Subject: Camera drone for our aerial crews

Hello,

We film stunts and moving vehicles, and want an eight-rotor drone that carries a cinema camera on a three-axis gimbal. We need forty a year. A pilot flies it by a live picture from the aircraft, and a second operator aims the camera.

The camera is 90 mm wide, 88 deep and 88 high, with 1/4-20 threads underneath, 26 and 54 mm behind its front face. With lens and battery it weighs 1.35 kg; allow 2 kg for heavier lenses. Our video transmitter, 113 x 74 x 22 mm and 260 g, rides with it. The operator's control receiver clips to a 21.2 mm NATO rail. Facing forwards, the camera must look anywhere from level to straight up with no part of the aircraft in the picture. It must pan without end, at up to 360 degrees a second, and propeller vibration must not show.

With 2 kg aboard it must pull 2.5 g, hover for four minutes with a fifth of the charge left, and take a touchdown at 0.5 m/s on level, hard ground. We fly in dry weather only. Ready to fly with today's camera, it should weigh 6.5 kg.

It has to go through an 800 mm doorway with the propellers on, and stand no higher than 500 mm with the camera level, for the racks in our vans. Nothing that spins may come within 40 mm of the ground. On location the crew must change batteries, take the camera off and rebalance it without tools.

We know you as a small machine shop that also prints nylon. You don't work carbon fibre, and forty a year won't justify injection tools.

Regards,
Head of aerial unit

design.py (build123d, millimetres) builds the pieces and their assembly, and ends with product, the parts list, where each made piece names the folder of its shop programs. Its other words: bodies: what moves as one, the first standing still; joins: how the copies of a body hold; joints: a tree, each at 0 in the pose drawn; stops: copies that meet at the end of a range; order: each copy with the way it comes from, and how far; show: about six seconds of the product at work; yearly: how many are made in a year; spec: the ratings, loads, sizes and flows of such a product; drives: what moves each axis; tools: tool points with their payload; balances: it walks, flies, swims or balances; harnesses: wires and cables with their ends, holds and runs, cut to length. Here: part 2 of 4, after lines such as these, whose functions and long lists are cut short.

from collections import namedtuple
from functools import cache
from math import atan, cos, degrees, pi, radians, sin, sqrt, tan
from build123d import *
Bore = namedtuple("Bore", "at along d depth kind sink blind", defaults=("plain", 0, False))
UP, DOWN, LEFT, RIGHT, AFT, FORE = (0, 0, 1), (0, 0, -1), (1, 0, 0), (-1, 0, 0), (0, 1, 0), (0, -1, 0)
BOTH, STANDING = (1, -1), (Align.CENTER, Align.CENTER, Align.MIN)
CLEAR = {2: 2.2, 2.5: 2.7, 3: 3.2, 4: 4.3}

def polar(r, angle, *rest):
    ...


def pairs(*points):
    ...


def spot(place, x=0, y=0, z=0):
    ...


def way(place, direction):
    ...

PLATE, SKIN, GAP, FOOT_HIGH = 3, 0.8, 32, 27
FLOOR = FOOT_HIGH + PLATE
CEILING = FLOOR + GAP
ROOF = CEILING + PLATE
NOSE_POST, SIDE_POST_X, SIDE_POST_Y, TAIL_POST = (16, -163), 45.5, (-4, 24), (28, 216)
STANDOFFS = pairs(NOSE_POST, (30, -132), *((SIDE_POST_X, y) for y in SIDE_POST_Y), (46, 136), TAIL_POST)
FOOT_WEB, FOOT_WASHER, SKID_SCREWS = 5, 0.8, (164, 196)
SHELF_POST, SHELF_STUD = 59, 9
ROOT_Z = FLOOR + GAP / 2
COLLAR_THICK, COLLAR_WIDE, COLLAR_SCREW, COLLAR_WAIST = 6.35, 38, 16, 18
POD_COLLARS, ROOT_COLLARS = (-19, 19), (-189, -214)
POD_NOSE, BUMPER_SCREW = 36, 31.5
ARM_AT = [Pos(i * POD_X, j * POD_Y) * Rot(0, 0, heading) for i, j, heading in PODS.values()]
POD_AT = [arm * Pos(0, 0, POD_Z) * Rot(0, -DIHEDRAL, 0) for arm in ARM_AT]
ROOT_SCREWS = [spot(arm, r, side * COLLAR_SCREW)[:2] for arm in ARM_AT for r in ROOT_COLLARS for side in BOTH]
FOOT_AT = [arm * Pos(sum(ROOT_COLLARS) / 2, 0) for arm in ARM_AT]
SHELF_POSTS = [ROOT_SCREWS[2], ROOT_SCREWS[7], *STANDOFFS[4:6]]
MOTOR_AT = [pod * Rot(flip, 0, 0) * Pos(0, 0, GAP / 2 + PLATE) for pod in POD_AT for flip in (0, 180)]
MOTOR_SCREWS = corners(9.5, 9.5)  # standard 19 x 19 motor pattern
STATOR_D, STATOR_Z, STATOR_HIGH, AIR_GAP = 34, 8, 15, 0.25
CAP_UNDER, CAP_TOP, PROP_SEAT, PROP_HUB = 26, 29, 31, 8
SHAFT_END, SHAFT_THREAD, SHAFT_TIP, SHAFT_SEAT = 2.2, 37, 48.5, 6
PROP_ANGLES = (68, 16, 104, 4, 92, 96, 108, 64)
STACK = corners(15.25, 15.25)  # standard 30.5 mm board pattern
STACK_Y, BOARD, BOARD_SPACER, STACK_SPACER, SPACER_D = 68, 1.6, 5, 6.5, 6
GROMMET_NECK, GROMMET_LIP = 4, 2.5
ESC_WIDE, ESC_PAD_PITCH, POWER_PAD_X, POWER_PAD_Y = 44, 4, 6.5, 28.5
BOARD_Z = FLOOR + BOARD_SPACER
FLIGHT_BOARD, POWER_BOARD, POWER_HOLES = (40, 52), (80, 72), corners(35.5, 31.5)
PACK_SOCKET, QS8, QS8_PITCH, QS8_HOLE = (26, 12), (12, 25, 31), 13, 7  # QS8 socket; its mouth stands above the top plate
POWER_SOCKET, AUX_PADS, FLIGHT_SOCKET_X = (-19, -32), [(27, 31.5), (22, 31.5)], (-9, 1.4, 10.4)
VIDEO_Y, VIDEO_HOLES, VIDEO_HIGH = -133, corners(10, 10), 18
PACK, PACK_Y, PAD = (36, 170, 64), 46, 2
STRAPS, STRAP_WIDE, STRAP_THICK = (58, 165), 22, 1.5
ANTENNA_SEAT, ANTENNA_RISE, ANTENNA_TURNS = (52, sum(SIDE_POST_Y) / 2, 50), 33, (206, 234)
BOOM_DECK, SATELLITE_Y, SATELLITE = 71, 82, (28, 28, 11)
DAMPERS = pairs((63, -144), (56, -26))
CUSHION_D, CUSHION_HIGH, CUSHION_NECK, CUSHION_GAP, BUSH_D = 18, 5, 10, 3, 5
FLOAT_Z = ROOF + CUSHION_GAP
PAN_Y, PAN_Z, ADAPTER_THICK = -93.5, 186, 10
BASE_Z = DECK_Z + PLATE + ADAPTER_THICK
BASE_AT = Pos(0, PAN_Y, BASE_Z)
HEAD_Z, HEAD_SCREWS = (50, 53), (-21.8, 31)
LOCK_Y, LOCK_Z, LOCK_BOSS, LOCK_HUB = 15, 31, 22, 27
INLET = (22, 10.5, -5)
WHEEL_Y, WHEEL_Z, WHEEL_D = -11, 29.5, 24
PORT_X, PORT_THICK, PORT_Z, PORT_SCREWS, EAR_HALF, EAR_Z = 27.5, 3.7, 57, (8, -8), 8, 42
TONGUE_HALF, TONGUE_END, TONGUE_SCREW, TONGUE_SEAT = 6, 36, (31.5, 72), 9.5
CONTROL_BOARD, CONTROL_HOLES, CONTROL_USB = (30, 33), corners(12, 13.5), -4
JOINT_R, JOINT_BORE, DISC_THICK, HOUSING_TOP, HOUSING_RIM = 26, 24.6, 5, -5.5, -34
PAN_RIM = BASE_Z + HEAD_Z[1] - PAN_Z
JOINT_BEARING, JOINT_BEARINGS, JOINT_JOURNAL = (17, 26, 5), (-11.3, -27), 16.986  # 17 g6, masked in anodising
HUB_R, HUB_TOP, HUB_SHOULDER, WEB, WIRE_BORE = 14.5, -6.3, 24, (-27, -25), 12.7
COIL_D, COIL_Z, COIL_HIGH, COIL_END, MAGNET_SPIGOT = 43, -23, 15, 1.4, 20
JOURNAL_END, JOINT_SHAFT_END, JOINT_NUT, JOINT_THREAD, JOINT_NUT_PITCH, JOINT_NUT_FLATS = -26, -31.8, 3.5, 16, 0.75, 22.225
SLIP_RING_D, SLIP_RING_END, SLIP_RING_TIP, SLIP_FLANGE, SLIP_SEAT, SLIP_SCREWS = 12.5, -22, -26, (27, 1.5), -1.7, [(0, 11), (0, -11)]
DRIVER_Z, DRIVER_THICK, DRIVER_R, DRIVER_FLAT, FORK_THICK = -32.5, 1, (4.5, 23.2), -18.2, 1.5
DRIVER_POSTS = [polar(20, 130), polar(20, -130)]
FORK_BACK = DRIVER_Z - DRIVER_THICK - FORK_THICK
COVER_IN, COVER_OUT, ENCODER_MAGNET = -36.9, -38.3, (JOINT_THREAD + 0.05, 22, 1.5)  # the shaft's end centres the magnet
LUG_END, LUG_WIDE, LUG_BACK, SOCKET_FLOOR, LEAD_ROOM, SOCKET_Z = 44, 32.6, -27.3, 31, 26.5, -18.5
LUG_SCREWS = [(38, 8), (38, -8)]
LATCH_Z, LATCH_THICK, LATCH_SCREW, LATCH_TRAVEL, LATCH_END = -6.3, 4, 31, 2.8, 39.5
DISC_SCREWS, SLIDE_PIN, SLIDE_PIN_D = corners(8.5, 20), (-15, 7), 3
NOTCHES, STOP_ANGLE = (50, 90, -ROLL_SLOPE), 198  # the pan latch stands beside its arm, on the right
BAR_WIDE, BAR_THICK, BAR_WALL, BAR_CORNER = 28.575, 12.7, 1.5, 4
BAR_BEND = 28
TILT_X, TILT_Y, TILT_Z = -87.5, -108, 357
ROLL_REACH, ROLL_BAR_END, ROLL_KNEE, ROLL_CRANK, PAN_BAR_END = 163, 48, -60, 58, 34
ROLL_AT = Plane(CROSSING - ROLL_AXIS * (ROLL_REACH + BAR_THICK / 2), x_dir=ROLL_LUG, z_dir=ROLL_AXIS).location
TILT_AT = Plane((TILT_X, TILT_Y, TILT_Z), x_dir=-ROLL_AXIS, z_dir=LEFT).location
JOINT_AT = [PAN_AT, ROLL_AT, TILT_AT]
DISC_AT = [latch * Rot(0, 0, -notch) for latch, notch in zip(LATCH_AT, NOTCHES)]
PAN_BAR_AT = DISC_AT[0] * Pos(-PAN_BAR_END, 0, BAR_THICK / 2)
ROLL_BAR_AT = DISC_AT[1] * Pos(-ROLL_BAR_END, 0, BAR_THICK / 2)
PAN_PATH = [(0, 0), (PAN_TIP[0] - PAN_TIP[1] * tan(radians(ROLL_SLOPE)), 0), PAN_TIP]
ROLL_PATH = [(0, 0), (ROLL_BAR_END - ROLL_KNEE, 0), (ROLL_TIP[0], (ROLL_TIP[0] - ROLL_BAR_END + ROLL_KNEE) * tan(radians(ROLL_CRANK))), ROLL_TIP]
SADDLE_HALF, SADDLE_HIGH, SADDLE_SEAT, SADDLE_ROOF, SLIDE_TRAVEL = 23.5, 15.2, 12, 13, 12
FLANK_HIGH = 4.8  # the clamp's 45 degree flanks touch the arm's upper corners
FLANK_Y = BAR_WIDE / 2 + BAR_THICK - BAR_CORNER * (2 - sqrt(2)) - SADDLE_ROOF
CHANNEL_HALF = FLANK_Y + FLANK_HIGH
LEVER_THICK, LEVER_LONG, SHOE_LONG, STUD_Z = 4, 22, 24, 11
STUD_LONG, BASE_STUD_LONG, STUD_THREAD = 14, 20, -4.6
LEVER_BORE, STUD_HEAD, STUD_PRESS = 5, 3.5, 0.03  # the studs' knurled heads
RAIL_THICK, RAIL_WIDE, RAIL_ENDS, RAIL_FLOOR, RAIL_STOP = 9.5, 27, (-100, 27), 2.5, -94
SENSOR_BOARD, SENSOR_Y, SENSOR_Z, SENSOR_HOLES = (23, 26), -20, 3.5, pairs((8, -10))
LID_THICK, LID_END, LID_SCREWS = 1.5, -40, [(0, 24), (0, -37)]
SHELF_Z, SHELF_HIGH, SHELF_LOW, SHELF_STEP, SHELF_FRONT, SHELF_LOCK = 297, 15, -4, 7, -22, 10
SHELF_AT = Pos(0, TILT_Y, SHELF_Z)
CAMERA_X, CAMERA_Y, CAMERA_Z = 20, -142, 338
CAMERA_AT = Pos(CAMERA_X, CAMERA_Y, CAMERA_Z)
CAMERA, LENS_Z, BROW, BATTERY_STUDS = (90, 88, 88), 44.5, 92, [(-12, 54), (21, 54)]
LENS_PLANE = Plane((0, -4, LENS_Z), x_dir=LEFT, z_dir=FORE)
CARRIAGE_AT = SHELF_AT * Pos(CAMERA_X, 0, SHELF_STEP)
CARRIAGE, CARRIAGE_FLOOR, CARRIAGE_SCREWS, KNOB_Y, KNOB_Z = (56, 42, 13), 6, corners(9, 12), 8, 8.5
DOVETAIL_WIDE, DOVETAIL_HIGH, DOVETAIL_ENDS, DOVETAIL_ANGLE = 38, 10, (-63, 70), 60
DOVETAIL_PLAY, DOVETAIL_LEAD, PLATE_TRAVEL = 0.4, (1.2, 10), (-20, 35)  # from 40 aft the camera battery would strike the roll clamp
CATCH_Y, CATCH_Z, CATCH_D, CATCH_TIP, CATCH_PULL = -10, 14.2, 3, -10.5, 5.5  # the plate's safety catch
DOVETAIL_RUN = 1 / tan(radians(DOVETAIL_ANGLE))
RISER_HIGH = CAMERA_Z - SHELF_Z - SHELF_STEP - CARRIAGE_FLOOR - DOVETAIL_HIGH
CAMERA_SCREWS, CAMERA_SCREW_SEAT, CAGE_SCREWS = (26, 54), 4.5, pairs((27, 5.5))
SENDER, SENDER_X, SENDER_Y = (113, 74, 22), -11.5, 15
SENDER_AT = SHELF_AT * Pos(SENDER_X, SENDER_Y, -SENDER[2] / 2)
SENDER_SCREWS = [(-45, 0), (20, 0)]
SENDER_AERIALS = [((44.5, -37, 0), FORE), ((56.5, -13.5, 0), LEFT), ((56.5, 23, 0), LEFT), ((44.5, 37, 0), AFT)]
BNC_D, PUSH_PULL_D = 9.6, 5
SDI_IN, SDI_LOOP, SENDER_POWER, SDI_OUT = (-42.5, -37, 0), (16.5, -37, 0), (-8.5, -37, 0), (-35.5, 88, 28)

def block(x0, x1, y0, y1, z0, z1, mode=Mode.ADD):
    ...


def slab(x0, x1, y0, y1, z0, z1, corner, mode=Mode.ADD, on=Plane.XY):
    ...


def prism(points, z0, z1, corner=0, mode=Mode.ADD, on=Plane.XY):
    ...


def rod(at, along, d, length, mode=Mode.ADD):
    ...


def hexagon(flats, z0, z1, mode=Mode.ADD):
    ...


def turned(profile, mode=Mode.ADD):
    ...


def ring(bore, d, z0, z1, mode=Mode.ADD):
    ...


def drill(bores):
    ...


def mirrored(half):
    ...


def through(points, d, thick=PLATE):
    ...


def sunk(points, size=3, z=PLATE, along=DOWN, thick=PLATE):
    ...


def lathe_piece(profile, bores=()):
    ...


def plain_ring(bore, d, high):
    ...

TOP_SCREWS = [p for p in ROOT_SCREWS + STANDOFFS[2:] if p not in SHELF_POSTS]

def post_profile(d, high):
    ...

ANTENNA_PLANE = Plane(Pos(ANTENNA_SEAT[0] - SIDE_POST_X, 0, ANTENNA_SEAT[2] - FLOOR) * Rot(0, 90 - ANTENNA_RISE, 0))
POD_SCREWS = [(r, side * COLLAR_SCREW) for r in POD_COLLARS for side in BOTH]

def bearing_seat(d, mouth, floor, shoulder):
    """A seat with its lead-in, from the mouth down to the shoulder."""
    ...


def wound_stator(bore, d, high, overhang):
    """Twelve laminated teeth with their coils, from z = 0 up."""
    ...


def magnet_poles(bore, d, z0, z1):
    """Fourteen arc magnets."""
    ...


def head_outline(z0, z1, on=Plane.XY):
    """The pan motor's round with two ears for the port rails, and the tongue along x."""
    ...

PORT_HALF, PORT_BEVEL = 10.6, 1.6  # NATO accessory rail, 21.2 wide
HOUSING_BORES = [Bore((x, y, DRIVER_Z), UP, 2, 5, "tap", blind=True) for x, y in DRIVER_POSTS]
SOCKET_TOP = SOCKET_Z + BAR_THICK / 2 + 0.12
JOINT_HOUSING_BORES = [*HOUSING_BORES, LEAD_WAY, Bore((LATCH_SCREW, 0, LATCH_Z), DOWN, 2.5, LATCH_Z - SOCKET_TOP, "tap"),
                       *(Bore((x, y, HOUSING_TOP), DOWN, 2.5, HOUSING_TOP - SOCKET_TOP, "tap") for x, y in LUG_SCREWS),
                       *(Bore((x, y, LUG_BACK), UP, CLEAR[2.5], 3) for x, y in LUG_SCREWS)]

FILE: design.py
PAN_HOUSING_BORES = [*HOUSING_BORES, Bore(polar(LATCH_SCREW, NOTCHES[0], LATCH_Z), DOWN, 2.5, 6.7, "tap"),
                     *(Bore((x, 0, PAN_RIM), UP, 3, 8, "tap", blind=True) for x in HEAD_SCREWS),
                     *(Bore((0, side * PORT_X, BASE_Z + PORT_Z + PORT_SCREWS[0] - PAN_Z), (0, -side, 0), 3, 5.2, "tap") for side in BOTH),
                     Bore((TONGUE_SCREW[0], TONGUE_HALF, BASE_Z + TONGUE_SCREW[1] - PAN_Z), FORE, 3, 2 * TONGUE_HALF, "tap")]


def blended_lug(reach, half, z0, z1, angle=0, blend=3.3):
    """The housing's round with a lug blended into it."""
    with BuildSketch(Plane(Rot(0, 0, angle)).offset(z0)) as plan:
        Circle(JOINT_R)
        Rectangle(reach, 2 * half, align=(Align.MIN, Align.CENTER))
        fillet([v for v in plan.vertices() if v.X < JOINT_R], blend)
    extrude(plan.sketch, z1 - z0)


def barrel_inside(rim, latch_angle=0, flat=-JOINT_R):
    """Motor room, bearing hub, web and board room of a joint housing; the board room ends at x = flat."""
    ring(2 * HUB_R - 0.04, 2 * JOINT_BORE, COIL_Z, 0, Mode.SUBTRACT)
    ring(2 * HUB_R + 2.4, 2 * JOINT_BORE, WEB[1], COIL_Z, Mode.SUBTRACT)
    turned([(0, 0), (HUB_R, 0), (HUB_R, HUB_TOP), *bearing_seat(JOINT_BEARING[1], HUB_TOP, JOINT_BEARINGS[0], HUB_SHOULDER),
            *reversed(bearing_seat(JOINT_BEARING[1], WEB[0], JOINT_BEARINGS[1] + JOINT_BEARING[2], HUB_SHOULDER)), (0, WEB[0])], Mode.SUBTRACT)
    for floor, pads in ((DRIVER_Z, []), (WEB[0], DRIVER_POSTS)):  # two pads for the driver board, blended into the wall
        with BuildSketch(Plane.XY.offset(floor)) as room:
            Circle(JOINT_BORE)
            with Locations((flat, 0)):
                Rectangle(10, 2 * JOINT_R, align=(Align.MAX, Align.CENTER), mode=Mode.SUBTRACT)
            for post in pads:
                with Locations(Vector(post) * 1.15):
                    Circle(5.5, mode=Mode.SUBTRACT)
            fillet([v for v in room.vertices() if v.X < flat + 0.01 or v.X < 0 and Vector(v).length > JOINT_BORE - 0.01], 3.3)
        extrude(room.sketch, rim - floor, mode=Mode.SUBTRACT)
    slab(15.8, 24, -5, 5, *WEB, 4, Mode.SUBTRACT)  # window for the motor's leads
    slab(20, LUG_END + 2, -4.1, 4.1, LATCH_Z, 0, 1, Mode.SUBTRACT, Plane(Rot(0, 0, latch_angle)))  # the latch's groove


def make_joint_housing():
    wide, thick = BAR_WIDE / 2 + 0.12, SOCKET_TOP - SOCKET_Z
    with BuildPart() as housing:
        blended_lug(JOINT_R + 1, LUG_WIDE / 2, LUG_BACK, HOUSING_TOP)
        blended_lug(30.5, 4, HOUSING_RIM + 2.5, LUG_BACK)  # rib over the lead way
        rod((0, 0, HOUSING_RIM), UP, 2 * JOINT_R, 2.5)
        slab(-LUG_WIDE / 2, LUG_WIDE / 2, LUG_BACK, HOUSING_TOP, JOINT_R + 1, LUG_END, 6, on=Plane.YZ)
        barrel_inside(HOUSING_RIM)
        slab(-wide, wide, SOCKET_Z - thick, SOCKET_TOP, SOCKET_FLOOR, LUG_END, BAR_CORNER + 0.05, Mode.SUBTRACT, Plane.YZ)
        slab(2 - wide, wide - 2, SOCKET_Z - thick + BAR_WALL, SOCKET_TOP, LEAD_ROOM, SOCKET_FLOOR, BAR_CORNER + 0.05, Mode.SUBTRACT, Plane.YZ)
        drill(JOINT_HOUSING_BORES)
    return housing.part


def make_pan_housing():
    with BuildPart() as housing:
        head_outline(PAN_RIM, PAN_RIM + 19)
        blended_lug(TONGUE_END, TONGUE_HALF, PAN_RIM + 19, HOUSING_TOP)
        blended_lug(LATCH_END + 1, 6, -13, HOUSING_TOP, NOTCHES[0], 4.2)
        barrel_inside(PAN_RIM, NOTCHES[0], DRIVER_FLAT - 0.4)
        for side in BOTH:  # the port rails' threads run out in these windows
            rod((0, side * 19.3, WEB[0]), UP, 7, WEB[1] - WEB[0], Mode.SUBTRACT)
        drill(PAN_HOUSING_BORES)
    return housing.part


SPIGOT_FACE = -DISC_THICK - 0.8
DISC_BACK = [(JOINT_THREAD / 2 - 0.5, JOINT_SHAFT_END), (JOINT_THREAD / 2, JOINT_SHAFT_END + 0.5), (JOINT_THREAD / 2, JOURNAL_END),
             (JOINT_JOURNAL / 2, JOURNAL_END + 0.6), (JOINT_JOURNAL / 2, HUB_TOP), (9.7, HUB_TOP), (9.7, SPIGOT_FACE),
             (MAGNET_SPIGOT - 0.02, SPIGOT_FACE), (MAGNET_SPIGOT - 0.02, -DISC_THICK), (JOINT_R, -DISC_THICK)]
DISC_FACE = [(JOINT_R - 0.6, 0), (JOINT_R, -0.6)]
DISC_INSIDE = [(SLIP_FLANGE[0] / 2 + 0.15, 0), (SLIP_FLANGE[0] / 2 + 0.15, SLIP_SEAT), (WIRE_BORE / 2 + 0.5, SLIP_SEAT), (WIRE_BORE / 2, SLIP_SEAT - 0.5),
               (WIRE_BORE / 2, JOINT_SHAFT_END)]
JOINT_SHAFT_BORES = [*(Bore((x, y, 0), DOWN, 2.5, DISC_THICK, "tap") for x, y in DISC_SCREWS),
                     *(Bore((x, y, SLIP_SEAT), DOWN, 2, SLIP_SEAT - SPIGOT_FACE, "tap") for x, y in SLIP_SCREWS),
                     Bore((*SLIDE_PIN, 0), DOWN, SLIDE_PIN_D - 0.02, -SPIGOT_FACE, "ream"),
                     Bore(polar(JOINT_R, STOP_ANGLE, -3.2), polar(-1, STOP_ANGLE, 0), 2, 5.5, blind=True)]


def make_joint_shaft():
    with BuildPart() as shaft:
        turned([*DISC_BACK, *reversed(DISC_FACE), *DISC_INSIDE])
        for angle in NOTCHES:
            slab(JOINT_R - 3.4, JOINT_R + 4, -2.1, 2.1, -DISC_THICK, 0, 1.7, Mode.SUBTRACT, Plane(Rot(0, 0, angle)))
        drill(JOINT_SHAFT_BORES)
    return shaft.part


SHAFT_NUT_FACE = [(9.5, 0), (9.5, -0.5), (13, -0.5)]  # bears on the inner ring alone


def make_shaft_nut():
    """A 7/8 inch socket, which passes over the encoder magnet, sets the bearings' preload with it."""
    with BuildPart() as nut:
        turned([(JOINT_THREAD / 2, 0), *SHAFT_NUT_FACE, (SHAFT_NUT_FACE[-1][0], -JOINT_NUT), (JOINT_THREAD / 2, -JOINT_NUT)])
        hexagon(JOINT_NUT_FLATS, -JOINT_NUT, 0, Mode.INTERSECT)
    return nut.part


def make_joint_cover():
    with BuildPart() as cover:
        rod((0, 0, COVER_OUT), UP, 2 * JOINT_R, HOUSING_RIM - COVER_OUT)
        fillet(cover.edges().sort_by(Axis.Z)[0], 3.8)
        rod((0, 0, HOUSING_RIM), UP, 2 * JOINT_BORE - 0.3, 1.2)
        chamfer(cover.edges().sort_by(Axis.Z)[-1], 0.3)
        rod((0, 0, COVER_IN), UP, 2 * DRIVER_R[1] + 0.5, 10, Mode.SUBTRACT)
        for x, y in DRIVER_POSTS:
            rod((x, y, COVER_IN), UP, 7.4, FORK_BACK - COVER_IN)
        drill(sunk(DRIVER_POSTS, 2, COVER_OUT, UP, FORK_BACK - COVER_OUT))
    return cover.part


def make_latch():
    nose = JOINT_R + 0.8
    with BuildPart() as latch:
        slab(nose, 32, -2, 2, 0, LATCH_THICK, 0.8)
        prism([(28.8, -2), (31.3, -4), (LATCH_END, -4), (LATCH_END, 4), (31.3, 4), (28.8, 2)], 0, LATCH_THICK)
        block(LATCH_END - 2.5, LATCH_END, -4, 4, 0, LATCH_THICK + 1.4)  # thumb ridge
        block(nose, nose + 1, -2, 2, 0, 1.6, Mode.SUBTRACT)  # clears the magnet cup
        slab(LATCH_SCREW - 1.3, LATCH_SCREW + LATCH_TRAVEL + 1.3, -1.35, 1.35, 0, LATCH_THICK, 1.3, Mode.SUBTRACT)
    return latch.part


def make_joint_stator():
    return wound_stator(2 * HUB_R, COIL_D, COIL_HIGH, COIL_END)


def make_joint_magnets():
    with BuildPart() as rotor:
        magnet_poles(COIL_D + 2 * AIR_GAP, 46.6, COIL_Z, COIL_Z + COIL_HIGH)
        ring(46.4, 48.2, COIL_Z, -DISC_THICK)
        ring(2 * MAGNET_SPIGOT, 48.2, SPIGOT_FACE, -DISC_THICK)
    return rotor.part


def make_ring_fork():
    """Keeps the slip ring's stub from turning, with play, and its leads off the shaft."""
    with BuildPart() as fork:
        rod((0, 0, FORK_BACK), UP, 2 * DRIVER_R[0] - 0.5, SLIP_RING_END - 0.6 - FORK_BACK)
        with BuildSketch(Plane.XY.offset(FORK_BACK)) as legs:
            for post in DRIVER_POSTS:
                SlotCenterPoint(Vector(post) / 2, post, 2.6)
            with Locations(*DRIVER_POSTS):
                Circle(2.6)
                Circle(1.2, mode=Mode.SUBTRACT)
        extrude(legs.sketch, FORK_THICK)
        slab(-10, 3, -2.2, 2.2, FORK_BACK, 0, 1, Mode.SUBTRACT)
    return fork.part


# ======== Gimbal links

def bar_bores(bar_at, joint_at, ticks):
    """The balance scale, and the screw holes in the next joint's socket."""
    socket = bar_at.inverse() * joint_at
    return [*(Bore((x, y, BAR_THICK / 2), DOWN, 1.2, 0.3, blind=True) for x in ticks for y in (-6, 0, 6)),
            *(Bore(spot(socket, x, y, SOCKET_Z - BAR_THICK / 2), way(socket, UP), CLEAR[2.5], BAR_THICK) for x, y in LUG_SCREWS)]


PAN_ARM_BORES = bar_bores(PAN_BAR_AT, ROLL_AT, range(43, 69, 5))
ROLL_ARM_BORES = bar_bores(ROLL_BAR_AT, TILT_AT, range(7, 93, 5))
BAR_SLOTS = [(0, 0, SLIDE_TRAVEL + 5, 6), (*SLIDE_PIN, SLIDE_TRAVEL + SLIDE_PIN_D / 2, 3.6)]  # for leads and stop pin: middle, half length, width


def bent_bar(points, axis_x, bores):
    with BuildPart() as bar:
        with BuildLine(Plane.XZ) as path:
            FilletPolyline(*points, radius=BAR_BEND)
        with BuildSketch(Plane.YZ):
            RectangleRounded(BAR_WIDE, BAR_THICK, BAR_CORNER)
            RectangleRounded(BAR_WIDE - 2 * BAR_WALL, BAR_THICK - 2 * BAR_WALL, BAR_CORNER - BAR_WALL, mode=Mode.SUBTRACT)
        sweep(path=path.line)
        for x, y, half, wide in BAR_SLOTS:
            slab(axis_x + x - half, axis_x + x + half, y - wide / 2, y + wide / 2, -BAR_THICK / 2, 0, wide / 2 - 0.1, Mode.SUBTRACT)
        drill(bores)
    return bar.part


def make_pan_arm():
    return bent_bar(PAN_PATH, PAN_BAR_END, PAN_ARM_BORES)


def make_roll_arm():
    return bent_bar(ROLL_PATH, ROLL_BAR_END, ROLL_ARM_BORES)


def make_arm_plug():
    wide, thick, inset = BAR_WIDE / 2, BAR_THICK / 2, BAR_WALL + 0.1
    with BuildPart() as plug:
        slab(-wide, wide, -thick, thick, -8, 0, BAR_CORNER, on=Plane.YZ)
        rod((20, 0, -BAR_THICK), UP, 54, 2 * BAR_THICK, Mode.INTERSECT)
        fillet(plug.faces().sort_by(Axis.X)[0].edges(), 1.5)
        slab(inset - wide, wide - inset, inset - thick, thick - inset, 0, 4.5, BAR_CORNER - inset, on=Plane.YZ)
        chamfer(plug.faces().sort_by(Axis.X)[-1].edges(), 0.5)
        slab(3.5 - wide, wide - 3.5, 3.5 - thick, thick - 3.5, -2.5, 5, 1, Mode.SUBTRACT, Plane.YZ)
    return plug.part


SLIDE_CLAMP_BORES = [*(Bore((x, y, SADDLE_SEAT), DOWN, CLEAR[2.5], SADDLE_SEAT) for x, y in DISC_SCREWS), Bore((0, -SADDLE_HALF, STUD_Z), AFT, 4, 6.5, "tap")]


def make_slide_clamp():
    """A dovetail: the shoe drives the arm against the fixed flank, and both flanks press it down on the disc."""
    loose = -BAR_WIDE / 2 - 0.4
    with BuildPart() as clamp:
        with BuildSketch() as plan:
            Circle(JOINT_R)
            Rectangle(36, 2 * SADDLE_HALF, mode=Mode.INTERSECT)
            fillet(plan.vertices(), 3)
        extrude(amount=SADDLE_HIGH)
        prism([(loose, 0), (CHANNEL_HALF, 0), (CHANNEL_HALF, SADDLE_ROOF - FLANK_HIGH), (FLANK_Y, SADDLE_ROOF), (loose, SADDLE_ROOF)], -30, 30,
              mode=Mode.SUBTRACT, on=Plane.YZ)
        slab(-SHOE_LONG / 2 - 1, SHOE_LONG / 2 + 1, -17, 0, 0, SADDLE_ROOF, 2.1, Mode.SUBTRACT)  # the shoe's pocket
        for s in BOTH:
            prism([(s * 14, s * 10.5), (s * -9, s * 10.5), (s * 14, s * -7)], 0, SADDLE_HIGH, 2.1, Mode.SUBTRACT)
        for x, y in DISC_SCREWS:
            rod((x, y, SADDLE_SEAT), UP, 5, 5, Mode.SUBTRACT)
        drill(SLIDE_CLAMP_BORES)
    return clamp.part


SHOE_LEG, SHOE_NOSE = 1.8, 4.3


def make_clamp_shoe():
    """The clamp's loose flank, lying on its back"""
    toe = SADDLE_ROOF - FLANK_HIGH
    with BuildPart() as shoe:
        prism([(0.2, 0), (SADDLE_ROOF, 0), (SADDLE_ROOF, SHOE_NOSE), (toe + SHOE_NOSE, SHOE_NOSE), (toe + SHOE_LEG, SHOE_LEG), (0.2, SHOE_LEG)],
              -SHOE_LONG / 2, SHOE_LONG / 2, on=Plane.YZ)
    return shoe.part


LOCK_LEVER_BORES = [Bore((0, 0, LEVER_THICK), DOWN, LEVER_BORE, LEVER_THICK, "ream")]


def make_lock_lever():
    with BuildPart() as lever:
        with BuildSketch() as plan:
            Circle(4.5)
            Polygon((0, -4.5), (LEVER_LONG, -3.8), (LEVER_LONG, 3.8), (0, 4.5), align=None)
            fillet(plan.vertices().group_by(Axis.X)[-1], 2)
        extrude(plan.sketch, LEVER_THICK)
        block(5.5, LEVER_LONG, -5, 5, 0, 1.2, Mode.SUBTRACT)
        drill(LOCK_LEVER_BORES)
    return lever.part


def stud_profile(long):
    head = (LEVER_BORE + STUD_PRESS) / 2
    return [(1.5, -long), (2, 0.5 - long), (2, -STUD_HEAD), (head, -STUD_HEAD), (head, -0.5), (head - 0.2, 0)]


def make_lock_stud(long=STUD_LONG):
    """M4 with a knurled head, onto which the lever is pressed; the thread takes a reusable locking coat."""
    return lathe_piece([(0, -long), *stud_profile(long), (0, 0)])


def make_base_stud():
    return make_lock_stud(BASE_STUD_LONG)


# ======== Camera carrier

TILT_RAIL_BORES = [*sunk(DISC_SCREWS, 2.5, RAIL_FLOOR, thick=RAIL_FLOOR),
                   *(Bore((x, y + SENSOR_Y, SENSOR_Z), DOWN, 2, SENSOR_Z, "tap") for x, y in SENSOR_HOLES),
                   *(Bore((x, y, RAIL_THICK), DOWN, 2, 4.5, "tap", blind=True) for x, y in LID_SCREWS),
                   Bore((0, 0, RAIL_FLOOR), DOWN, 12, RAIL_FLOOR), Bore((0, RAIL_STOP, RAIL_THICK), DOWN, 3, RAIL_THICK, "tap"),
                   *(Bore((-RAIL_WIDE / 2, y, RAIL_THICK / 2), LEFT, 1.2, 0.3, blind=True) for y in range(-90, -64, 5))]  # balance scale


def rail_top(start, z0, z1):
    """The rail's outline from start to its rounded upper end."""
    with BuildSketch(Plane.XY.offset(z0)) as plan:
        Polygon(*mirrored([(RAIL_WIDE / 2, start), (RAIL_WIDE / 2, RAIL_ENDS[1])]), align=None)
        fillet(plan.vertices().group_by(Axis.Y)[-1], 6)
        fillet(plan.vertices().group_by(Axis.Y)[0], 3)
    extrude(plan.sketch, z1 - z0)


def make_tilt_rail():
    half = RAIL_WIDE / 2
    with BuildPart() as rail:
        rail_top(RAIL_ENDS[0], 0, RAIL_THICK)
        for end, floor in ((-34, SENSOR_Z), (-26.5, RAIL_FLOOR)):  # room for the attitude sensor
            prism(mirrored([(half - 1.2, end), (half - 1.2, 24), (6, 24), (2.5, 21)]), floor, RAIL_THICK, 2.1, Mode.SUBTRACT)
        slab(-8.5, 8.5, RAIL_STOP + 5, -42, 0, RAIL_THICK - 1.5, 4.1, Mode.SUBTRACT)
        drill(TILT_RAIL_BORES)
    return rail.part


def make_sensor_lid():
    with BuildPart() as lid:
        rail_top(LID_END, 0, LID_THICK)
        with Locations((0, 10, LID_THICK)), GridLocations(1, 3, 1, 6):
            Box(19, 1.4, 1.2)  # ribs
        drill(through(LID_SCREWS, 2.4, LID_THICK))
    return lid.part


RAIL_X, SHELF_BEAM, SHELF_SLOT = TILT_X + RAIL_THICK / 2, -17, (-38, -26, 7, 11.4)
CAMERA_SHELF_BORES = [*(Bore((CAMERA_X + x, y, SHELF_STEP), DOWN, 3, SHELF_STEP, "tap") for x, y in CARRIAGE_SCREWS),
                      *sunk(SENDER_SCREWS, 4, 3), Bore((RAIL_X, SHELF_FRONT, SHELF_LOCK), AFT, 4, 8.4, "tap")]


def make_camera_shelf():
    eye, wide, thick = TILT_X - 4.5, RAIL_WIDE / 2 + 0.1, RAIL_THICK / 2 + 0.05
    with BuildPart() as shelf:
        prism([(eye, SHELF_FRONT), (eye + 17, SHELF_FRONT), (eye + 23, SHELF_BEAM), (36, SHELF_BEAM), (36, 18), (eye, 18)], SHELF_LOW, SHELF_HIGH, 4.1)
        block(eye + 19, 50, -30, 30, SHELF_LOW, 0, Mode.SUBTRACT)
        block(CAMERA_X - CARRIAGE[0] / 2 - 10, 50, -30, 30, SHELF_STEP, SHELF_HIGH, Mode.SUBTRACT)
        block(RAIL_X - thick, RAIL_X + thick, -wide, wide, SHELF_LOW, SHELF_HIGH, Mode.SUBTRACT)
        for y in (-wide, wide - 4.4):  # the corner reliefs run sideways and leave the jaw its whole width
            slab(RAIL_X - thick - 2.1, RAIL_X + thick + 2.1, y, y + 4.4, SHELF_LOW, SHELF_HIGH, 2.1, Mode.SUBTRACT)
        slab(eye + 22, -20.5, -14.5, 15.5, 3, SHELF_HIGH, 5, Mode.SUBTRACT)  # pockets and windows
        slab(9, 33, -8, 8, 3, SHELF_STEP, 5, Mode.SUBTRACT)
        for x0, x1, half in ((eye + 23, -52, 13.5), (-38, -21.5, 13.5), (-14, 5, 11)):
            slab(x0, x1, -half, half + 1, 0, SHELF_STEP, 5, Mode.SUBTRACT)
        slab(*SHELF_SLOT, 14, -SHELF_BEAM, 2.1, Mode.SUBTRACT, Plane.XZ)
        drill(CAMERA_SHELF_BORES)
    return shelf.part


CATCH_SEAT = (-CARRIAGE[0] / 2, CATCH_Y, CATCH_Z)
CARRIAGE_BORES = [*sunk(CARRIAGE_SCREWS, z=CARRIAGE_FLOOR, thick=CARRIAGE_FLOOR), Bore(CATCH_SEAT, LEFT, 6, 13, "tap"),
                  Bore((CARRIAGE[0] / 2, KNOB_Y, KNOB_Z), RIGHT, 4, 12.5, "tap")]


def dovetail(wide, z0, high, shift=0):
    return [(x + shift, z) for x, z in mirrored([(wide / 2, z0), (wide / 2 - high * DOVETAIL_RUN, z0 + high)])]


def make_carriage():
    """The knob presses the plate against the right flank; the play lies on the left."""
    wide, long, high = CARRIAGE
    with BuildPart() as carriage:
        slab(-wide / 2, wide / 2, -long / 2, long / 2, 0, high, 3)
        slab(-wide / 2, -18, CATCH_Y - 6, CATCH_Y + 6, 0, CATCH_Z + 6, 1)  # lug for the catch
        prism(dovetail(DOVETAIL_WIDE + DOVETAIL_PLAY, CARRIAGE_FLOOR, high - CARRIAGE_FLOOR, DOVETAIL_PLAY / 2), -long, long, mode=Mode.SUBTRACT, on=Plane.XZ)
        slab(-13.5, 13.5, -7, 7, 0, CARRIAGE_FLOOR, 4.9, Mode.SUBTRACT)
        drill(CARRIAGE_BORES)
    return carriage.part


KNOB_PROFILE = [(1.5, 0), (2, 0.5), (2, 12.5), (4.5, 12.5), (5, 13), (5, 29.2), (4.2, 30)]
KNOB_HOLLOW = Bore((0, 0, KNOB_PROFILE[-1][1]), DOWN, 5.5, 8, blind=True)


def make_plate_knob():
    return lathe_piece([(0, 0), *KNOB_PROFILE, (0, KNOB_PROFILE[-1][1])], [KNOB_HOLLOW])


CAMERA_PLATE_BORES = [*(Bore((0, y, DOVETAIL_HIGH), DOWN, 6.6, DOVETAIL_HIGH - CAMERA_SCREW_SEAT) for y in CAMERA_SCREWS),  # 1/4-20 camera screws
                      *(Bore((x, DOVETAIL_ENDS[0], 4), AFT, 2.5, 2, blind=True) for x in (-10.5, -3.5, 3.5, 10.5))]
PLATE_TICKS, TICK_WIDE, TICK_DEEP = range(DOVETAIL_ENDS[0] + 12, 30, 8), 1.6, 3


def make_camera_plate():
    (nose, tail), (inset, lead) = DOVETAIL_ENDS, DOVETAIL_LEAD
    edge, pin, notch = DOVETAIL_WIDE / 2 - DOVETAIL_HIGH * DOVETAIL_RUN, TILT_Y + CATCH_Y - CAMERA_Y, CATCH_Z - CARRIAGE_FLOOR - CATCH_D / 2 - 0.3
    with BuildPart() as plate:
        for y, wide in ((nose, DOVETAIL_WIDE - 2 * inset), (nose + lead, DOVETAIL_WIDE), (tail, DOVETAIL_WIDE)):  # the nose tapers to find the channel
            with BuildSketch(Plane.XZ.offset(-y)):
                Polygon(*dovetail(wide, 0, DOVETAIL_HIGH), align=None)
        loft(ruled=True)
        block(0.5 - DOVETAIL_WIDE / 2, DOVETAIL_WIDE / 2 - 0.5, nose, tail, 0, DOVETAIL_HIGH, Mode.INTERSECT)
        slab(-10.5, 10.5, nose + 4, 15, 1.5, DOVETAIL_HIGH, 5, Mode.SUBTRACT)
        slab(-11, 11, CAMERA_SCREWS[0] - 7, tail - 3, 0, CAMERA_SCREW_SEAT, 5, Mode.SUBTRACT)
        # a ramp lifts the catch, which then runs in the notch and stops the plate both ways
        prism([(-8, nose), (-18, nose + 20), (-25, nose + 20), (-25, nose)], notch, DOVETAIL_HIGH, mode=Mode.SUBTRACT)
        slab(-25, -8, pin - PLATE_TRAVEL[1] - CATCH_D / 2, pin - PLATE_TRAVEL[0] + CATCH_D / 2, notch, DOVETAIL_HIGH, 2.1, Mode.SUBTRACT)
        for y in PLATE_TICKS:
            slab(edge - 1.5, 25, y - TICK_WIDE / 2, y + TICK_WIDE / 2, DOVETAIL_HIGH - TICK_DEEP, DOVETAIL_HIGH, 0.79, Mode.SUBTRACT)
        drill(CAMERA_PLATE_BORES)
    return plate.part


RISER_BORES = [*through([(0, y) for y in CAMERA_SCREWS], 6.6, RISER_HIGH),
               *(Bore((side * 13, y, 7), (-side, 0, 0), 5, 7, blind=True) for y in CAMERA_SCREWS for side in BOTH)]


def make_riser():
    with BuildPart() as riser:
        for y in CAMERA_SCREWS:
            slab(-13, 13, y - 6, y + 6, 0, RISER_HIGH, 3)
        slab(-24, 24, 14, 66, RISER_HIGH - 3.5, RISER_HIGH, 4)
        slab(-19, 19, 33, 47, 0, RISER_HIGH, 5.7, Mode.SUBTRACT)
        drill(RISER_BORES)
    return riser.part


CAGE_PLATE_BORES = [*sunk(CAGE_SCREWS, 4, 8, thick=8), *(Bore((x, 5.5, 8), DOWN, 4, 8, "tap") for x in (-14, 14))]


def make_cage_plate():
    with BuildPart() as plate:
        prism(mirrored([(20, -8), (26, -4), (39, -4), (39, 15)]), 0, 8, 4.1)
        block(-5, 5, -10, 25, 5, 8, Mode.SUBTRACT)
        block(-45, -34, -10, 25, 4, 8, Mode.SUBTRACT)
        drill(CAGE_PLATE_BORES)
    return plate.part


# ======== Circuit boards

def bare_board(size, holes, hole_d, thick=BOARD):
    with BuildPart() as board:
        slab(-size[0] / 2, size[0] / 2, -size[1] / 2, size[1] / 2, 0, thick, 2)
        drill(through(holes, hole_d, thick))
    return board.part

def make_power_board():
    with BuildPart() as board:
        add(bare_board(POWER_BOARD, POWER_HOLES, CLEAR[3]))
        drill(through([(x, y + pole * QS8_PITCH / 2) for x, y in pairs(PACK_SOCKET) for pole in BOTH], QS8_HOLE, BOARD) + through(AUX_PADS, 1.75, BOARD))
    return board.part


def make_flight_controller():
    return bare_board(FLIGHT_BOARD, STACK, GROMMET_NECK)


def make_gimbal_controller():
    return bare_board(CONTROL_BOARD, CONTROL_HOLES, 2.4)


def make_attitude_board():
    return bare_board(SENSOR_BOARD, SENSOR_HOLES, CLEAR[2], DRIVER_THICK)


def make_joint_driver():
    with BuildPart() as board:
        with BuildSketch() as plan:
            Circle(DRIVER_R[1])
            Circle(DRIVER_R[0], mode=Mode.SUBTRACT)
            Polygon(*((y, -x) for x, y in mirrored([(2, 0), (2, 11), (6.5, 15), (6.5, 30)])), align=None, mode=Mode.SUBTRACT)  # mouth for the leads
            with Locations((DRIVER_FLAT, 0)):
                Rectangle(10, 2 * JOINT_R, align=(Align.MAX, Align.CENTER), mode=Mode.SUBTRACT)
        extrude(plan.sketch, DRIVER_THICK)
        drill(through(DRIVER_POSTS, CLEAR[2], DRIVER_THICK))
    return board.part


def make_board_spacer():
    return plain_ring(CLEAR[3], SPACER_D, BOARD_SPACER)


def make_stack_spacer():
    return plain_ring(CLEAR[3], SPACER_D, STACK_SPACER)


# ======== Bought units

def make_speed_controller():
    """Four channels: phase pads along both sides, supply pads at +y, the signal socket at -y."""
    edge = ESC_WIDE / 2
    with BuildPart() as esc:
        add(bare_board((ESC_WIDE, ESC_WIDE), STACK, CLEAR[3]))
        with Locations((0, 0, -0.5)), GridLocations(6.4, 5.8, 6, 4):
            Box(5.6, 5, 1)
        with Locations((0, 0, BOARD + 0.5)), GridLocations(7, 12, 4, 2):
            Box(5, 5, 1)
        with Locations((0, 0, BOARD + 0.1)), GridLocations(ESC_WIDE - 4, ESC_PAD_PITCH, 2, 6):
            Box(4, 3, 0.2)
        for side in BOTH:
            block(side * POWER_PAD_X - 3.5, side * POWER_PAD_X + 3.5, edge - 7, edge, BOARD, BOARD + 0.2)
        block(-4, 4, -edge, 4.3 - edge, BOARD, BOARD + 3)
    return esc.part


def make_pack_socket():
    with BuildPart() as socket:
        slab(-QS8[0] / 2, QS8[0] / 2, -QS8[1] / 2, QS8[1] / 2, 0, QS8[2], 3)
        for pole in BOTH:
            rod((0, pole * QS8_PITCH / 2, 0), DOWN, QS8_HOLE - 0.2, 3)
    return socket.part


def make_grommet():
    with BuildPart() as grommet:
        ring(3, 6.5, -GROMMET_LIP, BOARD + GROMMET_LIP)
        ring(GROMMET_NECK, 8, 0, BOARD, Mode.SUBTRACT)
    return grommet.part


def make_service_port():
    with BuildPart() as port:
        slab(0, 11, -8, 8, 0, 6, 1)
        slab(-6.5, 2.1, 1.7, 4.5, 0, 6, 1.3, Mode.SUBTRACT, Plane.YZ)  # USB-C
        rod((0, 5, 3), RIGHT, 2.5, 1)  # boot button
    return port.part


def make_aux_socket():
    with BuildPart() as socket:
        prism([(-7.8, 0), (5.5, 0), (7.8, 2.3), (7.8, 5.9), (5.5, 8.2), (-7.8, 8.2)], -16, 0, 0.5, on=Plane.XZ)
    return socket.part


def make_pack():
    with BuildPart() as pack:
        block(-PACK[0] / 2, PACK[0] / 2, 0, PACK[1], 0, PACK[2])
        fillet(pack.edges().filter_by(Axis.X).group_by(Axis.Z)[-1].sort_by(Axis.Y)[-1], 18)
        fillet([e for e in pack.edges() if not 0 < e.center().Y < PACK[1] and e.center().Z in (0, PACK[2]) or abs(e.center().X) > 1], 5)
    return pack.part


def make_strap():
    top, t, half = PAD + PACK[2], STRAP_THICK, STRAP_WIDE / 2
    with BuildPart() as strap:
        for grow, mode in ((t, Mode.ADD), (0, Mode.SUBTRACT)):
            slab(-PACK[0] - grow, PACK[0] + grow, 0, top + grow, -half, half, 5 + grow, mode, Plane.XZ)
            block(-PACK[0] - grow, PACK[0] + grow, -half, half, -PLATE - grow, 20, mode)
        slab(-14, 14, 28, 36, PACK[0] + t, PACK[0] + t + 2.5, 3, on=Plane.YZ)  # buckle
        block(PACK[0] + t, PACK[0] + 2 * t, -half, half, 36, top - 6)
    return strap.part


def make_video_unit():
    with BuildPart() as unit:
        slab(-16, 16, -15, 15, 0, VIDEO_HIGH, 2)
        with Locations((0, -1, VIDEO_HIGH)), GridLocations(3, 1, 7, 1):
            Box(1.5, 16, 5, mode=Mode.SUBTRACT)
        for x, y in VIDEO_HOLES:
            rod((x, y, 0), UP, 2, 4.5, Mode.SUBTRACT)
    return unit.part


def make_pilot_camera():
    with BuildPart() as eye:
        slab(-9.5, 9.5, -9.5, 9.5, -9, 6, 2, on=Plane.XZ)  # standard 19 mm micro camera
        rod((0, -6, 0), FORE, 12, 5)
        rod((0, -11, 0), FORE, 15, 7)
        rod((0, -18, 0), AFT, 10, 0.8, Mode.SUBTRACT)
        for side in BOTH:
            rod((side * 9.5, 0, 0), (-side, 0, 0), 2, 5, Mode.SUBTRACT)
    return eye.part


def make_receiver():
    with BuildPart() as receiver:
        slab(-6, 6, 1, 6, 5, 24, 1)
        rod((0, 3, 24), UP, 1.2, 15)
    return receiver.part


def make_satellite_module():
    with BuildPart() as module:
        slab(-SATELLITE[0] / 2, SATELLITE[0] / 2, -SATELLITE[1] / 2, SATELLITE[1] / 2, 0, SATELLITE[2], 5)
        fillet(module.faces().sort_by(Axis.Z)[-1].edges(), 3)
    return module.part


def make_antenna_jack():
    with BuildPart() as jack:
        rod((0, 0, -3), UP, 6.35, 10)
        hexagon(8, -5, -3)
        rod((0, 0, -5), DOWN, 3, 3)
    return jack.part


def make_jack_nut():
    with BuildPart() as nut:
        hexagon(8, 0, 2)
        Hole(6.35 / 2)
    return nut.part


def make_stalk_antenna():
    knee, lean, reach = 59, 17, 126
    head = Plane(Pos(0, 0, knee) * Rot(0, lean, 0) * Pos(0, 0, reach))
    with BuildPart() as antenna:
        with Locations(head):
            Cylinder(9.5, 18)
        chamfer(antenna.edges().filter_by(GeomType.CIRCLE), 4.5)
        with Locations(head.offset(-10.5)):
            Cone(2.2, 5, 3)
        with BuildLine(Plane.XZ) as stalk:
            FilletPolyline((0, 0), (0, knee), (head.origin.X, head.origin.Z), radius=150)
        with BuildSketch():
            Circle(1.9)
        sweep(path=stalk.line)
        hexagon(8, 2.5, 11)
        rod((0, 0, 11), UP, 5.5, 9)
        rod((0, 0, 0), UP, 6.35, 7, Mode.SUBTRACT)
    return antenna.part


def coupling(d, at=(0, 0, 0), along=UP, mode=Mode.ADD):
    """A socket's barrel with its latching bead, or the room for it in a plug."""
    play = 0.05 * (mode == Mode.SUBTRACT)
    rod(at, along, d + play, 4, mode)
    rod(Vector(at) + Vector(along) * (2 - play), along, d + 0.6 + play, 1 + 2 * play, mode)


def make_inlet():
    with BuildPart() as socket:
        rod((0, 0, 0), DOWN, 6, 9)
        rod((0, 0, 0), UP, 8, 1.5)
        coupling(PUSH_PULL_D, (0, 0, 1.5))
    return socket.part


def make_elbow_plug():
    """Its cable leaves along +x."""
    with BuildPart() as plug:
        rod((0, 0, 0), UP, 7.5, 11)
        chamfer(plug.edges().sort_by(Axis.Z)[-1], 1)
        rod((0, 0, 7), LEFT, 6, 15)
        rod((15, 0, 7), LEFT, 5, 7)
        coupling(PUSH_PULL_D, mode=Mode.SUBTRACT)
    return plug.part


def make_control_unit():
    with BuildPart() as unit:
        prism([(-20, 14), (-27, 14), (-24.5, 20), (-24.5, 27), (-20, 27)], -8, 8, 1, on=Plane.YZ)  # trigger
        block(-9, 9, -21.5, -8, 13, WHEEL_Z - 0.5)
        rod((0, WHEEL_Y, WHEEL_Z - 0.5), UP, 4, 9)
    return unit.part


def make_thumb_wheel():
    with BuildPart() as wheel:
        rod((0, 0, 0), UP, WHEEL_D, 11.5)
        chamfer(wheel.edges().filter_by(GeomType.CIRCLE), 0.8)
        with PolarLocations(WHEEL_D / 2, 24):
            Box(0.8, 0.8, 30, mode=Mode.SUBTRACT)
        rod((0, 0, 0), UP, 4.06, 8.5, Mode.SUBTRACT)
    return wheel.part


def make_screen():
    with BuildPart() as screen:
        slab(-14, 14, -16, 16, 0, 3, 1, on=Plane.XZ)
        block(3, 11, -6, -3, -9.5, -6.5)
    return screen.part


def make_slip_ring_case():
    """It lies in the joint's shaft and turns with it."""
    with BuildPart() as case:
        rod((0, 0, SLIP_SEAT), UP, *SLIP_FLANGE)
        rod((0, 0, SLIP_RING_END), UP, SLIP_RING_D, SLIP_SEAT - SLIP_RING_END)
        rod((0, 0, SLIP_RING_END), UP, 5.06, 3, Mode.SUBTRACT)
        rod((0, 0, SLIP_RING_END + 2.95), UP, 7.06, 14.1, Mode.SUBTRACT)
        drill(sunk(SLIP_SCREWS, 2, SLIP_SEAT + SLIP_FLANGE[1], thick=SLIP_FLANGE[1]))
    return case.part


def make_slip_ring_rotor():
    with BuildPart() as rotor:
        rod((0, 0, SLIP_RING_TIP), UP, 5, SLIP_RING_END + 3 - SLIP_RING_TIP)
        rod((0, 0, SLIP_RING_END + 3), UP, 7, 14)  # the stack of rings
        for side in BOTH:
            block(-3, 3, side * 2, side * 3, SLIP_RING_TIP, SLIP_RING_END, Mode.SUBTRACT)
    return rotor.part


def make_catch_body():
    """An index plunger; z points from its seat to the knob."""
    with BuildPart() as body:
        rod((0, 0, 0), DOWN, 6, 9)
        hexagon(8, 0, 3)
        Hole(CATCH_D / 2 + 0.03)
    return body.part


def make_catch_pin():
    tip = CATCH_SEAT[0] - CATCH_TIP
    return lathe_piece([(0, tip), (CATCH_D / 2 - 0.5, tip), (CATCH_D / 2, tip + 0.5), (CATCH_D / 2, 3), (3.5, 3), (3.5, 8), (5.5, 10), (5.5, 12), (4.5, 13), (0, 13)])


def make_gimbal_radio():
    """It clips on a port rail; z points away from the rail."""
    with BuildPart() as radio:
        slab(-16, 16, -15, 16, 0.3, 24, 3)
        chamfer(radio.faces().sort_by(Axis.Z)[-1].edges(), 1.5)
        prism(mirrored([(PORT_HALF - PORT_BEVEL, 0), (PORT_HALF, PORT_BEVEL), (PORT_HALF, PORT_THICK)]), -20, 20, mode=Mode.SUBTRACT, on=Plane.XZ)
        rod((16, 0, 15), LEFT, 6.35, 8)
    return radio.part


def make_elbow_antenna():
    with BuildPart() as antenna:
        rod((0, 1, 21), AFT, 6.5, 23)
        fillet(antenna.edges().sort_by(Axis.Y)[-1], 2.5)
        hexagon(8, 0, 9)
        rod((0, 0, 9), UP, 5.5, 9)
        slab(-3.4, 3.4, -3.4, 3.4, 17.5, 24.5, 1)
        rod((0, 0, 0), UP, 6.35, 6, Mode.SUBTRACT)
    return antenna.part


def make_camera():
    """Origin under the middle of its front face."""
    half, long, high = CAMERA[0] / 2, CAMERA[1], CAMERA[2]
    with BuildPart() as camera:
        block(-half, half, 0, long, 0, high)
        chamfer(camera.edges(), 3.5)
        prism(mirrored([(half - 4, -4), (half - 1, -1), (half - 1, 24)]), high - 7, BROW)
        prism(mirrored([(half - 4, -3), (half - 1, 0), (half - 1, 8)]), 0, 7)
        rod((0, 0, LENS_Z), FORE, 70, 4)
        rod((0, -4, LENS_Z), AFT, 54, 6, Mode.SUBTRACT)  # RF mount throat, with three bayonet claws
        for angle in (90, 210, 330):
            prism([polar(r, angle + turn) for r, turn in ((26.2, -15), (29, -15), (29, 15), (26.2, 15))], -2, 0, on=LENS_PLANE)
        rod((38, 0, LENS_Z), FORE, 6, 3)  # lens release
        slab(-30, 30, 30, 78, high - 0.6, high, 2, Mode.SUBTRACT)  # top screen
        slab(25, 54, 19, 73, -half - 1, half + 1, 3, on=Plane.YZ)  # frames of the air grilles
        slab(57, 81, 19, 78, half - 1, half + 1, 1.5, on=Plane.YZ)  # card door
        drill([*(Bore((side * half, y, z), (-side, 0, 0), d, 3) for y, z, d in ((27, 10, 6), (43, 10, 6), (7, 7, 3.3), (7, 80, 3.3), (17, 80, 3.3)) for side in BOTH),
               *(Bore((x, 0, z), AFT, 3, 1.5) for x, z in pairs((22, 11), (30, 11), (36, 76))),  # microphones and screws of the front plate
               *(Bore((0, y, 0), UP, 6.35, 8) for y in CAMERA_SCREWS), *(Bore((x, y, BROW), DOWN, 4, 6) for x, y in CAGE_SCREWS)])
        coupling(BNC_D, SDI_OUT, AFT)
        for x, z in BATTERY_STUDS:  # the battery's mount
            coupling(12, (x, long, z), AFT)
        with Locations(*((half + 1, 69, z) for z in range(23, 76, 4))):
            Box(1, 20, 1.2, mode=Mode.SUBTRACT)
        slab(60, 67, 43, 52, half, half + 2, 1, on=Plane.YZ)  # the door's catch
        with Locations(*((side * half, 12, z) for z in range(18, 73, 3) for side in BOTH)):
            Box(1.6, 9, 1.4, mode=Mode.SUBTRACT)
        with Locations(*((side * (half + 1), 39.5 + 3 * i, 43 + 3 * j) for i in range(-3, 4) for j in range(-6, 7) if (i + j) % 2 for side in BOTH)):
            Box(4, 3.2, 3.2, rotation=(45, 0, 0), mode=Mode.SUBTRACT)
    return camera.part


def make_lens():
    with BuildPart() as lens:
        turned([(0, -5), (25.2, -5), (25.2, 0), (31, 0), (31, 9), (28.5, 11), (28.5, 20), (26, 21), (26, 24), (27, 24), (27, 33), (25, 34), (25, 40), (26, 40),
                (26, 49), (25, 50), (25, 54), (27.8, 55), (27.8, 58), (27.2, 58), (27.2, 59), (27.8, 59), (27.8, 86), (27, 87), (24.5, 87), (24, 84), (21.5, 84),
                (19, 80), (0, 80)])
        for angle in (90, 210, 330):
            prism([polar(24, angle - 15), *(polar(26.97, angle + turn) for turn in range(-15, 16, 10)), polar(24, angle + 15)], -4, -2.02)
        for r, z in ((28.5, 15.5), (27, 28.5), (26, 44.5)):  # grip ribs of the iris and focus rings
            with Locations((0, 0, z)), PolarLocations(r, 30):
                Box(1, 1.6, 7, mode=Mode.SUBTRACT)
    return lens.part


def make_front_glass():
    with BuildPart() as glass:
        with BuildSketch(Plane.XZ):
            with BuildLine():
                Polyline((0, 5.5), (0, 0), (18.5, 0), (18.5, 0.5))
                RadiusArc((18.5, 0.5), (0, 5.5), -37)
            make_face()
        revolve(axis=Axis.Z)
    return glass.part


def make_camera_battery():
    with BuildPart() as battery:
        block(-27, 36, 0, 42, 20, 88)
        fillet(battery.edges().filter_by(Axis.Y), 2)
        chamfer(battery.faces().sort_by(Axis.Y)[-1].edges(), 1)
        for x, z in BATTERY_STUDS:
            coupling(12, (x, 0, z), AFT, Mode.SUBTRACT)
    return battery.part


def make_video_sender():
    wide, long, high = (size / 2 for size in SENDER)
    with BuildPart() as sender:
        prism(mirrored([(wide - 4, -long), (wide, 4 - long), (wide, long - 4), (wide - 4, long)]), -high, high)
        chamfer(sender.faces().sort_by(Axis.Z)[0].edges(), 1)
        slab(-10, 48, -26, 28, -high, 0.6 - high, 3, Mode.SUBTRACT)
        for x in (-25, 3):
            slab(x - 4, x + 4, -9, -6, long - 2, long, 1.4, Mode.SUBTRACT, Plane.XZ)
        for x in (-28, -24, -20):  # status lamps
            rod((x, -long, 3), AFT, 2, 1, Mode.SUBTRACT)
        for at, along in SENDER_AERIALS:
            rod(at, along, 6.35, 6)
        for at, d in ((SDI_IN, BNC_D), (SDI_LOOP, BNC_D), (SENDER_POWER, PUSH_PULL_D)):
            coupling(d, at, FORE)
        for x, y in SENDER_SCREWS:
            rod((x - SENDER_X, y - SENDER_Y, high), DOWN, 4, 7, Mode.SUBTRACT)
    return sender.part


def make_stub_antenna():
    with BuildPart() as antenna:
        rod((0, 0, 0), UP, 12, 42)
        fillet(antenna.edges().sort_by(Axis.Z)[-1], 3.5)
        for z in (7, 34):  # seams of nut and cap
            ring(11.2, 13, z, z + 0.7, Mode.SUBTRACT)
        rod((0, 0, 0), UP, 6.35, 6.5, Mode.SUBTRACT)
    return antenna.part


def bnc_plug(profile):
    with BuildPart() as plug:
        turned([(0, 0), (7, 0), *profile, (0, profile[-1][1])])
        coupling(BNC_D, mode=Mode.SUBTRACT)
    return plug.part


def make_sdi_plug():
    return bnc_plug([(7, 10), (5.5, 11), (5.5, 29), (4.5, 30), (4.5, 42), (2.2, 60)])


def make_sdi_elbow():
    with BuildPart() as plug:
        add(bnc_plug([(7, 8), (5, 9), (5, 20)]))
        rod((0, 0, 15), LEFT, 6, 12)
    return plug.part


def make_sdi_terminator():
    return bnc_plug([(7, 8), (5.5, 9), (5.5, 12), (7, 13), (7, 18), (5.5, 19), (5.5, 22), (6.5, 23), (6.5, 28), (4, 29), (4, 33)])


# ======== Standard parts

def screw(d, length, head, key, top):
    with BuildPart() as piece:
        turned([(0, -length), (0.39 * d, -length), (d / 2, 0.11 * d - length), *head, (0, top)])
        hexagon(key, top - 0.35 * d, top, Mode.SUBTRACT)
    return piece.part


def sunk_screw(d, length):
    return screw(d, length, [(d / 2, -0.62 * d), (1.12 * d, 0)], 0.65 * d, 0)


def button_screw(d, length):
    return screw(d, length, [(d / 2, 0), (0.95 * d, 0), (0.95 * d, 0.1 * d), (0.75 * d, 0.38 * d), (0.42 * d, 0.55 * d)], 0.65 * d, 0.55 * d)


def cap_screw(d, length):
    return screw(d, length, [(d / 2, 0), (0.9 * d, 0), (0.9 * d, 0.9 * d), (0.82 * d, d)], 0.8 * d, d)


def set_screw(d, length):
    return screw(d, length, [(d / 2, 0)], d / 2, 0)


def pan_screw(d, length):
    with BuildPart() as piece:
        turned([(0, -length), (0.3 * d, -length), (d / 2, 0.4 * d - length), (d / 2, 0), (0.95 * d, 0), (0.95 * d, 0.45 * d), (0.6 * d, 0.8 * d), (0, 0.8 * d)])
        with Locations((0, 0, 0.8 * d)), PolarLocations(0, 2, angular_range=180):
            Box(d, 0.25 * d, 0.8 * d, mode=Mode.SUBTRACT)
    return piece.part


def lock_nut(d, flats, body, high):
    with BuildPart() as nut:
        hexagon(flats, 0, body)
        turned([(0, body), (0.47 * flats, body), (0.4 * flats, high), (0, high)])
        Hole(d / 2)
    return nut.part


def flange_nut(d, flats, body, high, flange):
    with BuildPart() as nut:
        add(lock_nut(d, flats, body, high))
        turned([(d / 2, 0), (flange / 2, 0), (flange / 2, 0.2 * d), (d / 2, 0.45 * d)])
    return nut.part


def raceway(bore, d, wide, play):
    """Where the rings meet."""
    land, half = (bore + 0.32 * (d - bore)) / 2 + play, 0.8 - play / 2
    return [(land, 0), (land, wide / 2 - half), (land - 0.3, wide / 2 - half), (land - 0.3, wide / 2 + half), (land, wide / 2 + half), (land, wide)]


def inner_ring(bore, d, wide):
    return lathe_piece([*raceway(bore, d, wide, 0), (bore / 2 + 0.15, wide), (bore / 2, wide - 0.15), (bore / 2, 0.15), (bore / 2 + 0.15, 0)])


def outer_ring(bore, d, wide):
    return lathe_piece([*post_profile(d, wide), *reversed(raceway(bore, d, wide, 0.04))])


def o_ring(bore, cord):
    with BuildPart() as piece:
        Torus((bore + cord) / 2, cord / 2)
    return piece.part


# ======== Where the copies stand

def facing(at, direction):
    """A place whose z points along direction: a screw's head looks that way."""
    return Plane(at, z_dir=direction).location


def on_each(places, *shifts):
    return [place * shift for place in places for shift in shifts]


def copies(piece, places):
    return [place * piece for place in places]


OVER = Rot(180, 0, 0)
COLLAR_AT = [place for arm, pod in zip(ARM_AT, POD_AT) for place in (*(pod * Pos(r, 0) for r in POD_COLLARS), *(arm * Pos(r, 0, ROOT_Z) for r in ROOT_COLLARS))]
PROP_AT = [motor * Pos(0, 0, PROP_SEAT + PROP_HUB / 2) * Rot(0, 0, angle) * Rot(180 * (k % 2), 0, 0) for k, (motor, angle) in enumerate(zip(MOTOR_AT, PROP_ANGLES))]
BRACKET_AT = [Pos(side * SIDE_POST_X, ANTENNA_SEAT[1], FLOOR) * Rot(0, 0, 90 - side * 90) for side in BOTH]
JACK_AT = on_each(BRACKET_AT, ANTENNA_PLANE.location)
ESC_AT = [Pos(0, -STACK_Y, BOARD_Z), Pos(0, STACK_Y, BOARD_Z) * Rot(0, 0, 180)]
MAST_AT, BOOM_AT, VIDEO_AT = Pos(0, NOSE_POST[1], ROOF), Pos(0, TAIL_POST[1], FLOOR), Pos(0, VIDEO_Y, FLOOR)
CUSHION_AT = [place for x, y in DAMPERS for place in (Pos(x, y, FLOAT_Z + PLATE), Pos(x, y, CEILING) * OVER)]
CUP_AT = on_each(CUSHION_AT, Pos(0, 0, CUSHION_HIGH))
PORT_AT = [BASE_AT * Plane((side * PORT_X, 0, PORT_Z), x_dir=(0, side, 0), z_dir=(side, 0, 0)).location for side in BOTH]
DRIVER_AT = on_each(JOINT_AT, Pos(0, 0, DRIVER_Z) * OVER)
RAIL_AT = DISC_AT[2]
SENSOR_AT = RAIL_AT * Pos(0, SENSOR_Y, SENSOR_Z)
INLET_AT = BASE_AT * Plane(INLET, x_dir=AFT, z_dir=LEFT).location
ELBOW_AT = [INLET_AT * Pos(0, 0, 1.5), SENDER_AT * Plane(SENDER_POWER, x_dir=(-1, 0, 1), z_dir=FORE).location]
SDI_PLUG_AT = SENDER_AT * facing(SDI_IN, FORE)
SDI_ELBOW_AT = CAMERA_AT * Plane(SDI_OUT, x_dir=RIGHT, z_dir=AFT).location
CAMERA_SCREW_LONG = 28.575
STUD_AT = [*on_each(DISC_AT[:2], Plane((0, -CHANNEL_HALF - STUD_LONG, STUD_Z), x_dir=RIGHT, z_dir=FORE).location),
           SHELF_AT * Plane((RAIL_X, -RAIL_WIDE / 2 - STUD_LONG, SHELF_LOCK), x_dir=(3, 0, 1), z_dir=FORE).location,
           BASE_AT * Plane((LOCK_HUB + LEVER_THICK, LOCK_Y, LOCK_Z), x_dir=(0, 1, 1.5), z_dir=LEFT).location]
CATCH_AT = CARRIAGE_AT * facing(CATCH_SEAT, RIGHT)
KNOB_TIP = DOVETAIL_WIDE / 2 - (KNOB_Z - KNOB_PROFILE[0][0] - CARRIAGE_FLOOR) * DOVETAIL_RUN

# Fasteners, each put in along its own axis
FASTENERS = {
    "Bottom screw": [facing((x, y, FOOT_HIGH), DOWN) for x, y in ROOT_SCREWS + STANDOFFS],
    "Top screw": [Pos(x, y, ROOF) for x, y in TOP_SCREWS],
    "Mast screw": [Pos(x, y, ROOF + 2.5) for x, y in STANDOFFS[:2]],
    "Shelf screw": [Pos(x, y, ROOF + SHELF_POST + PLATE) for x, y in SHELF_POSTS],
    "Foot washer": on_each(FOOT_AT, facing((0, 0, FOOT_HIGH - FOOT_WEB), DOWN)),
    "Foot screw": on_each(FOOT_AT, facing((0, 0, FOOT_HIGH - FOOT_WEB - FOOT_WASHER), DOWN)),
    "Skid screw": [Pos(0, y, FLOOR) for y in SKID_SCREWS],
    "Arm pin screw": on_each(COLLAR_AT, *(facing((0, side * COLLAR_WIDE / 2, 0), (0, side, 0)) for side in BOTH)),
    "Pod screw": on_each(MOTOR_AT, *(Pos(x, y) for x, y in POD_SCREWS)),
    "Bumper screw": on_each(MOTOR_AT, Pos(BUMPER_SCREW, 0)),
    "Motor screw": on_each(MOTOR_AT, *(facing((x, y, -PLATE), DOWN) for x, y in MOTOR_SCREWS)),
    "Shaft washer": on_each(MOTOR_AT, facing((0, 0, SHAFT_END), DOWN)),
    "Shaft screw": on_each(MOTOR_AT, facing((0, 0, SHAFT_END - 0.5), DOWN)),
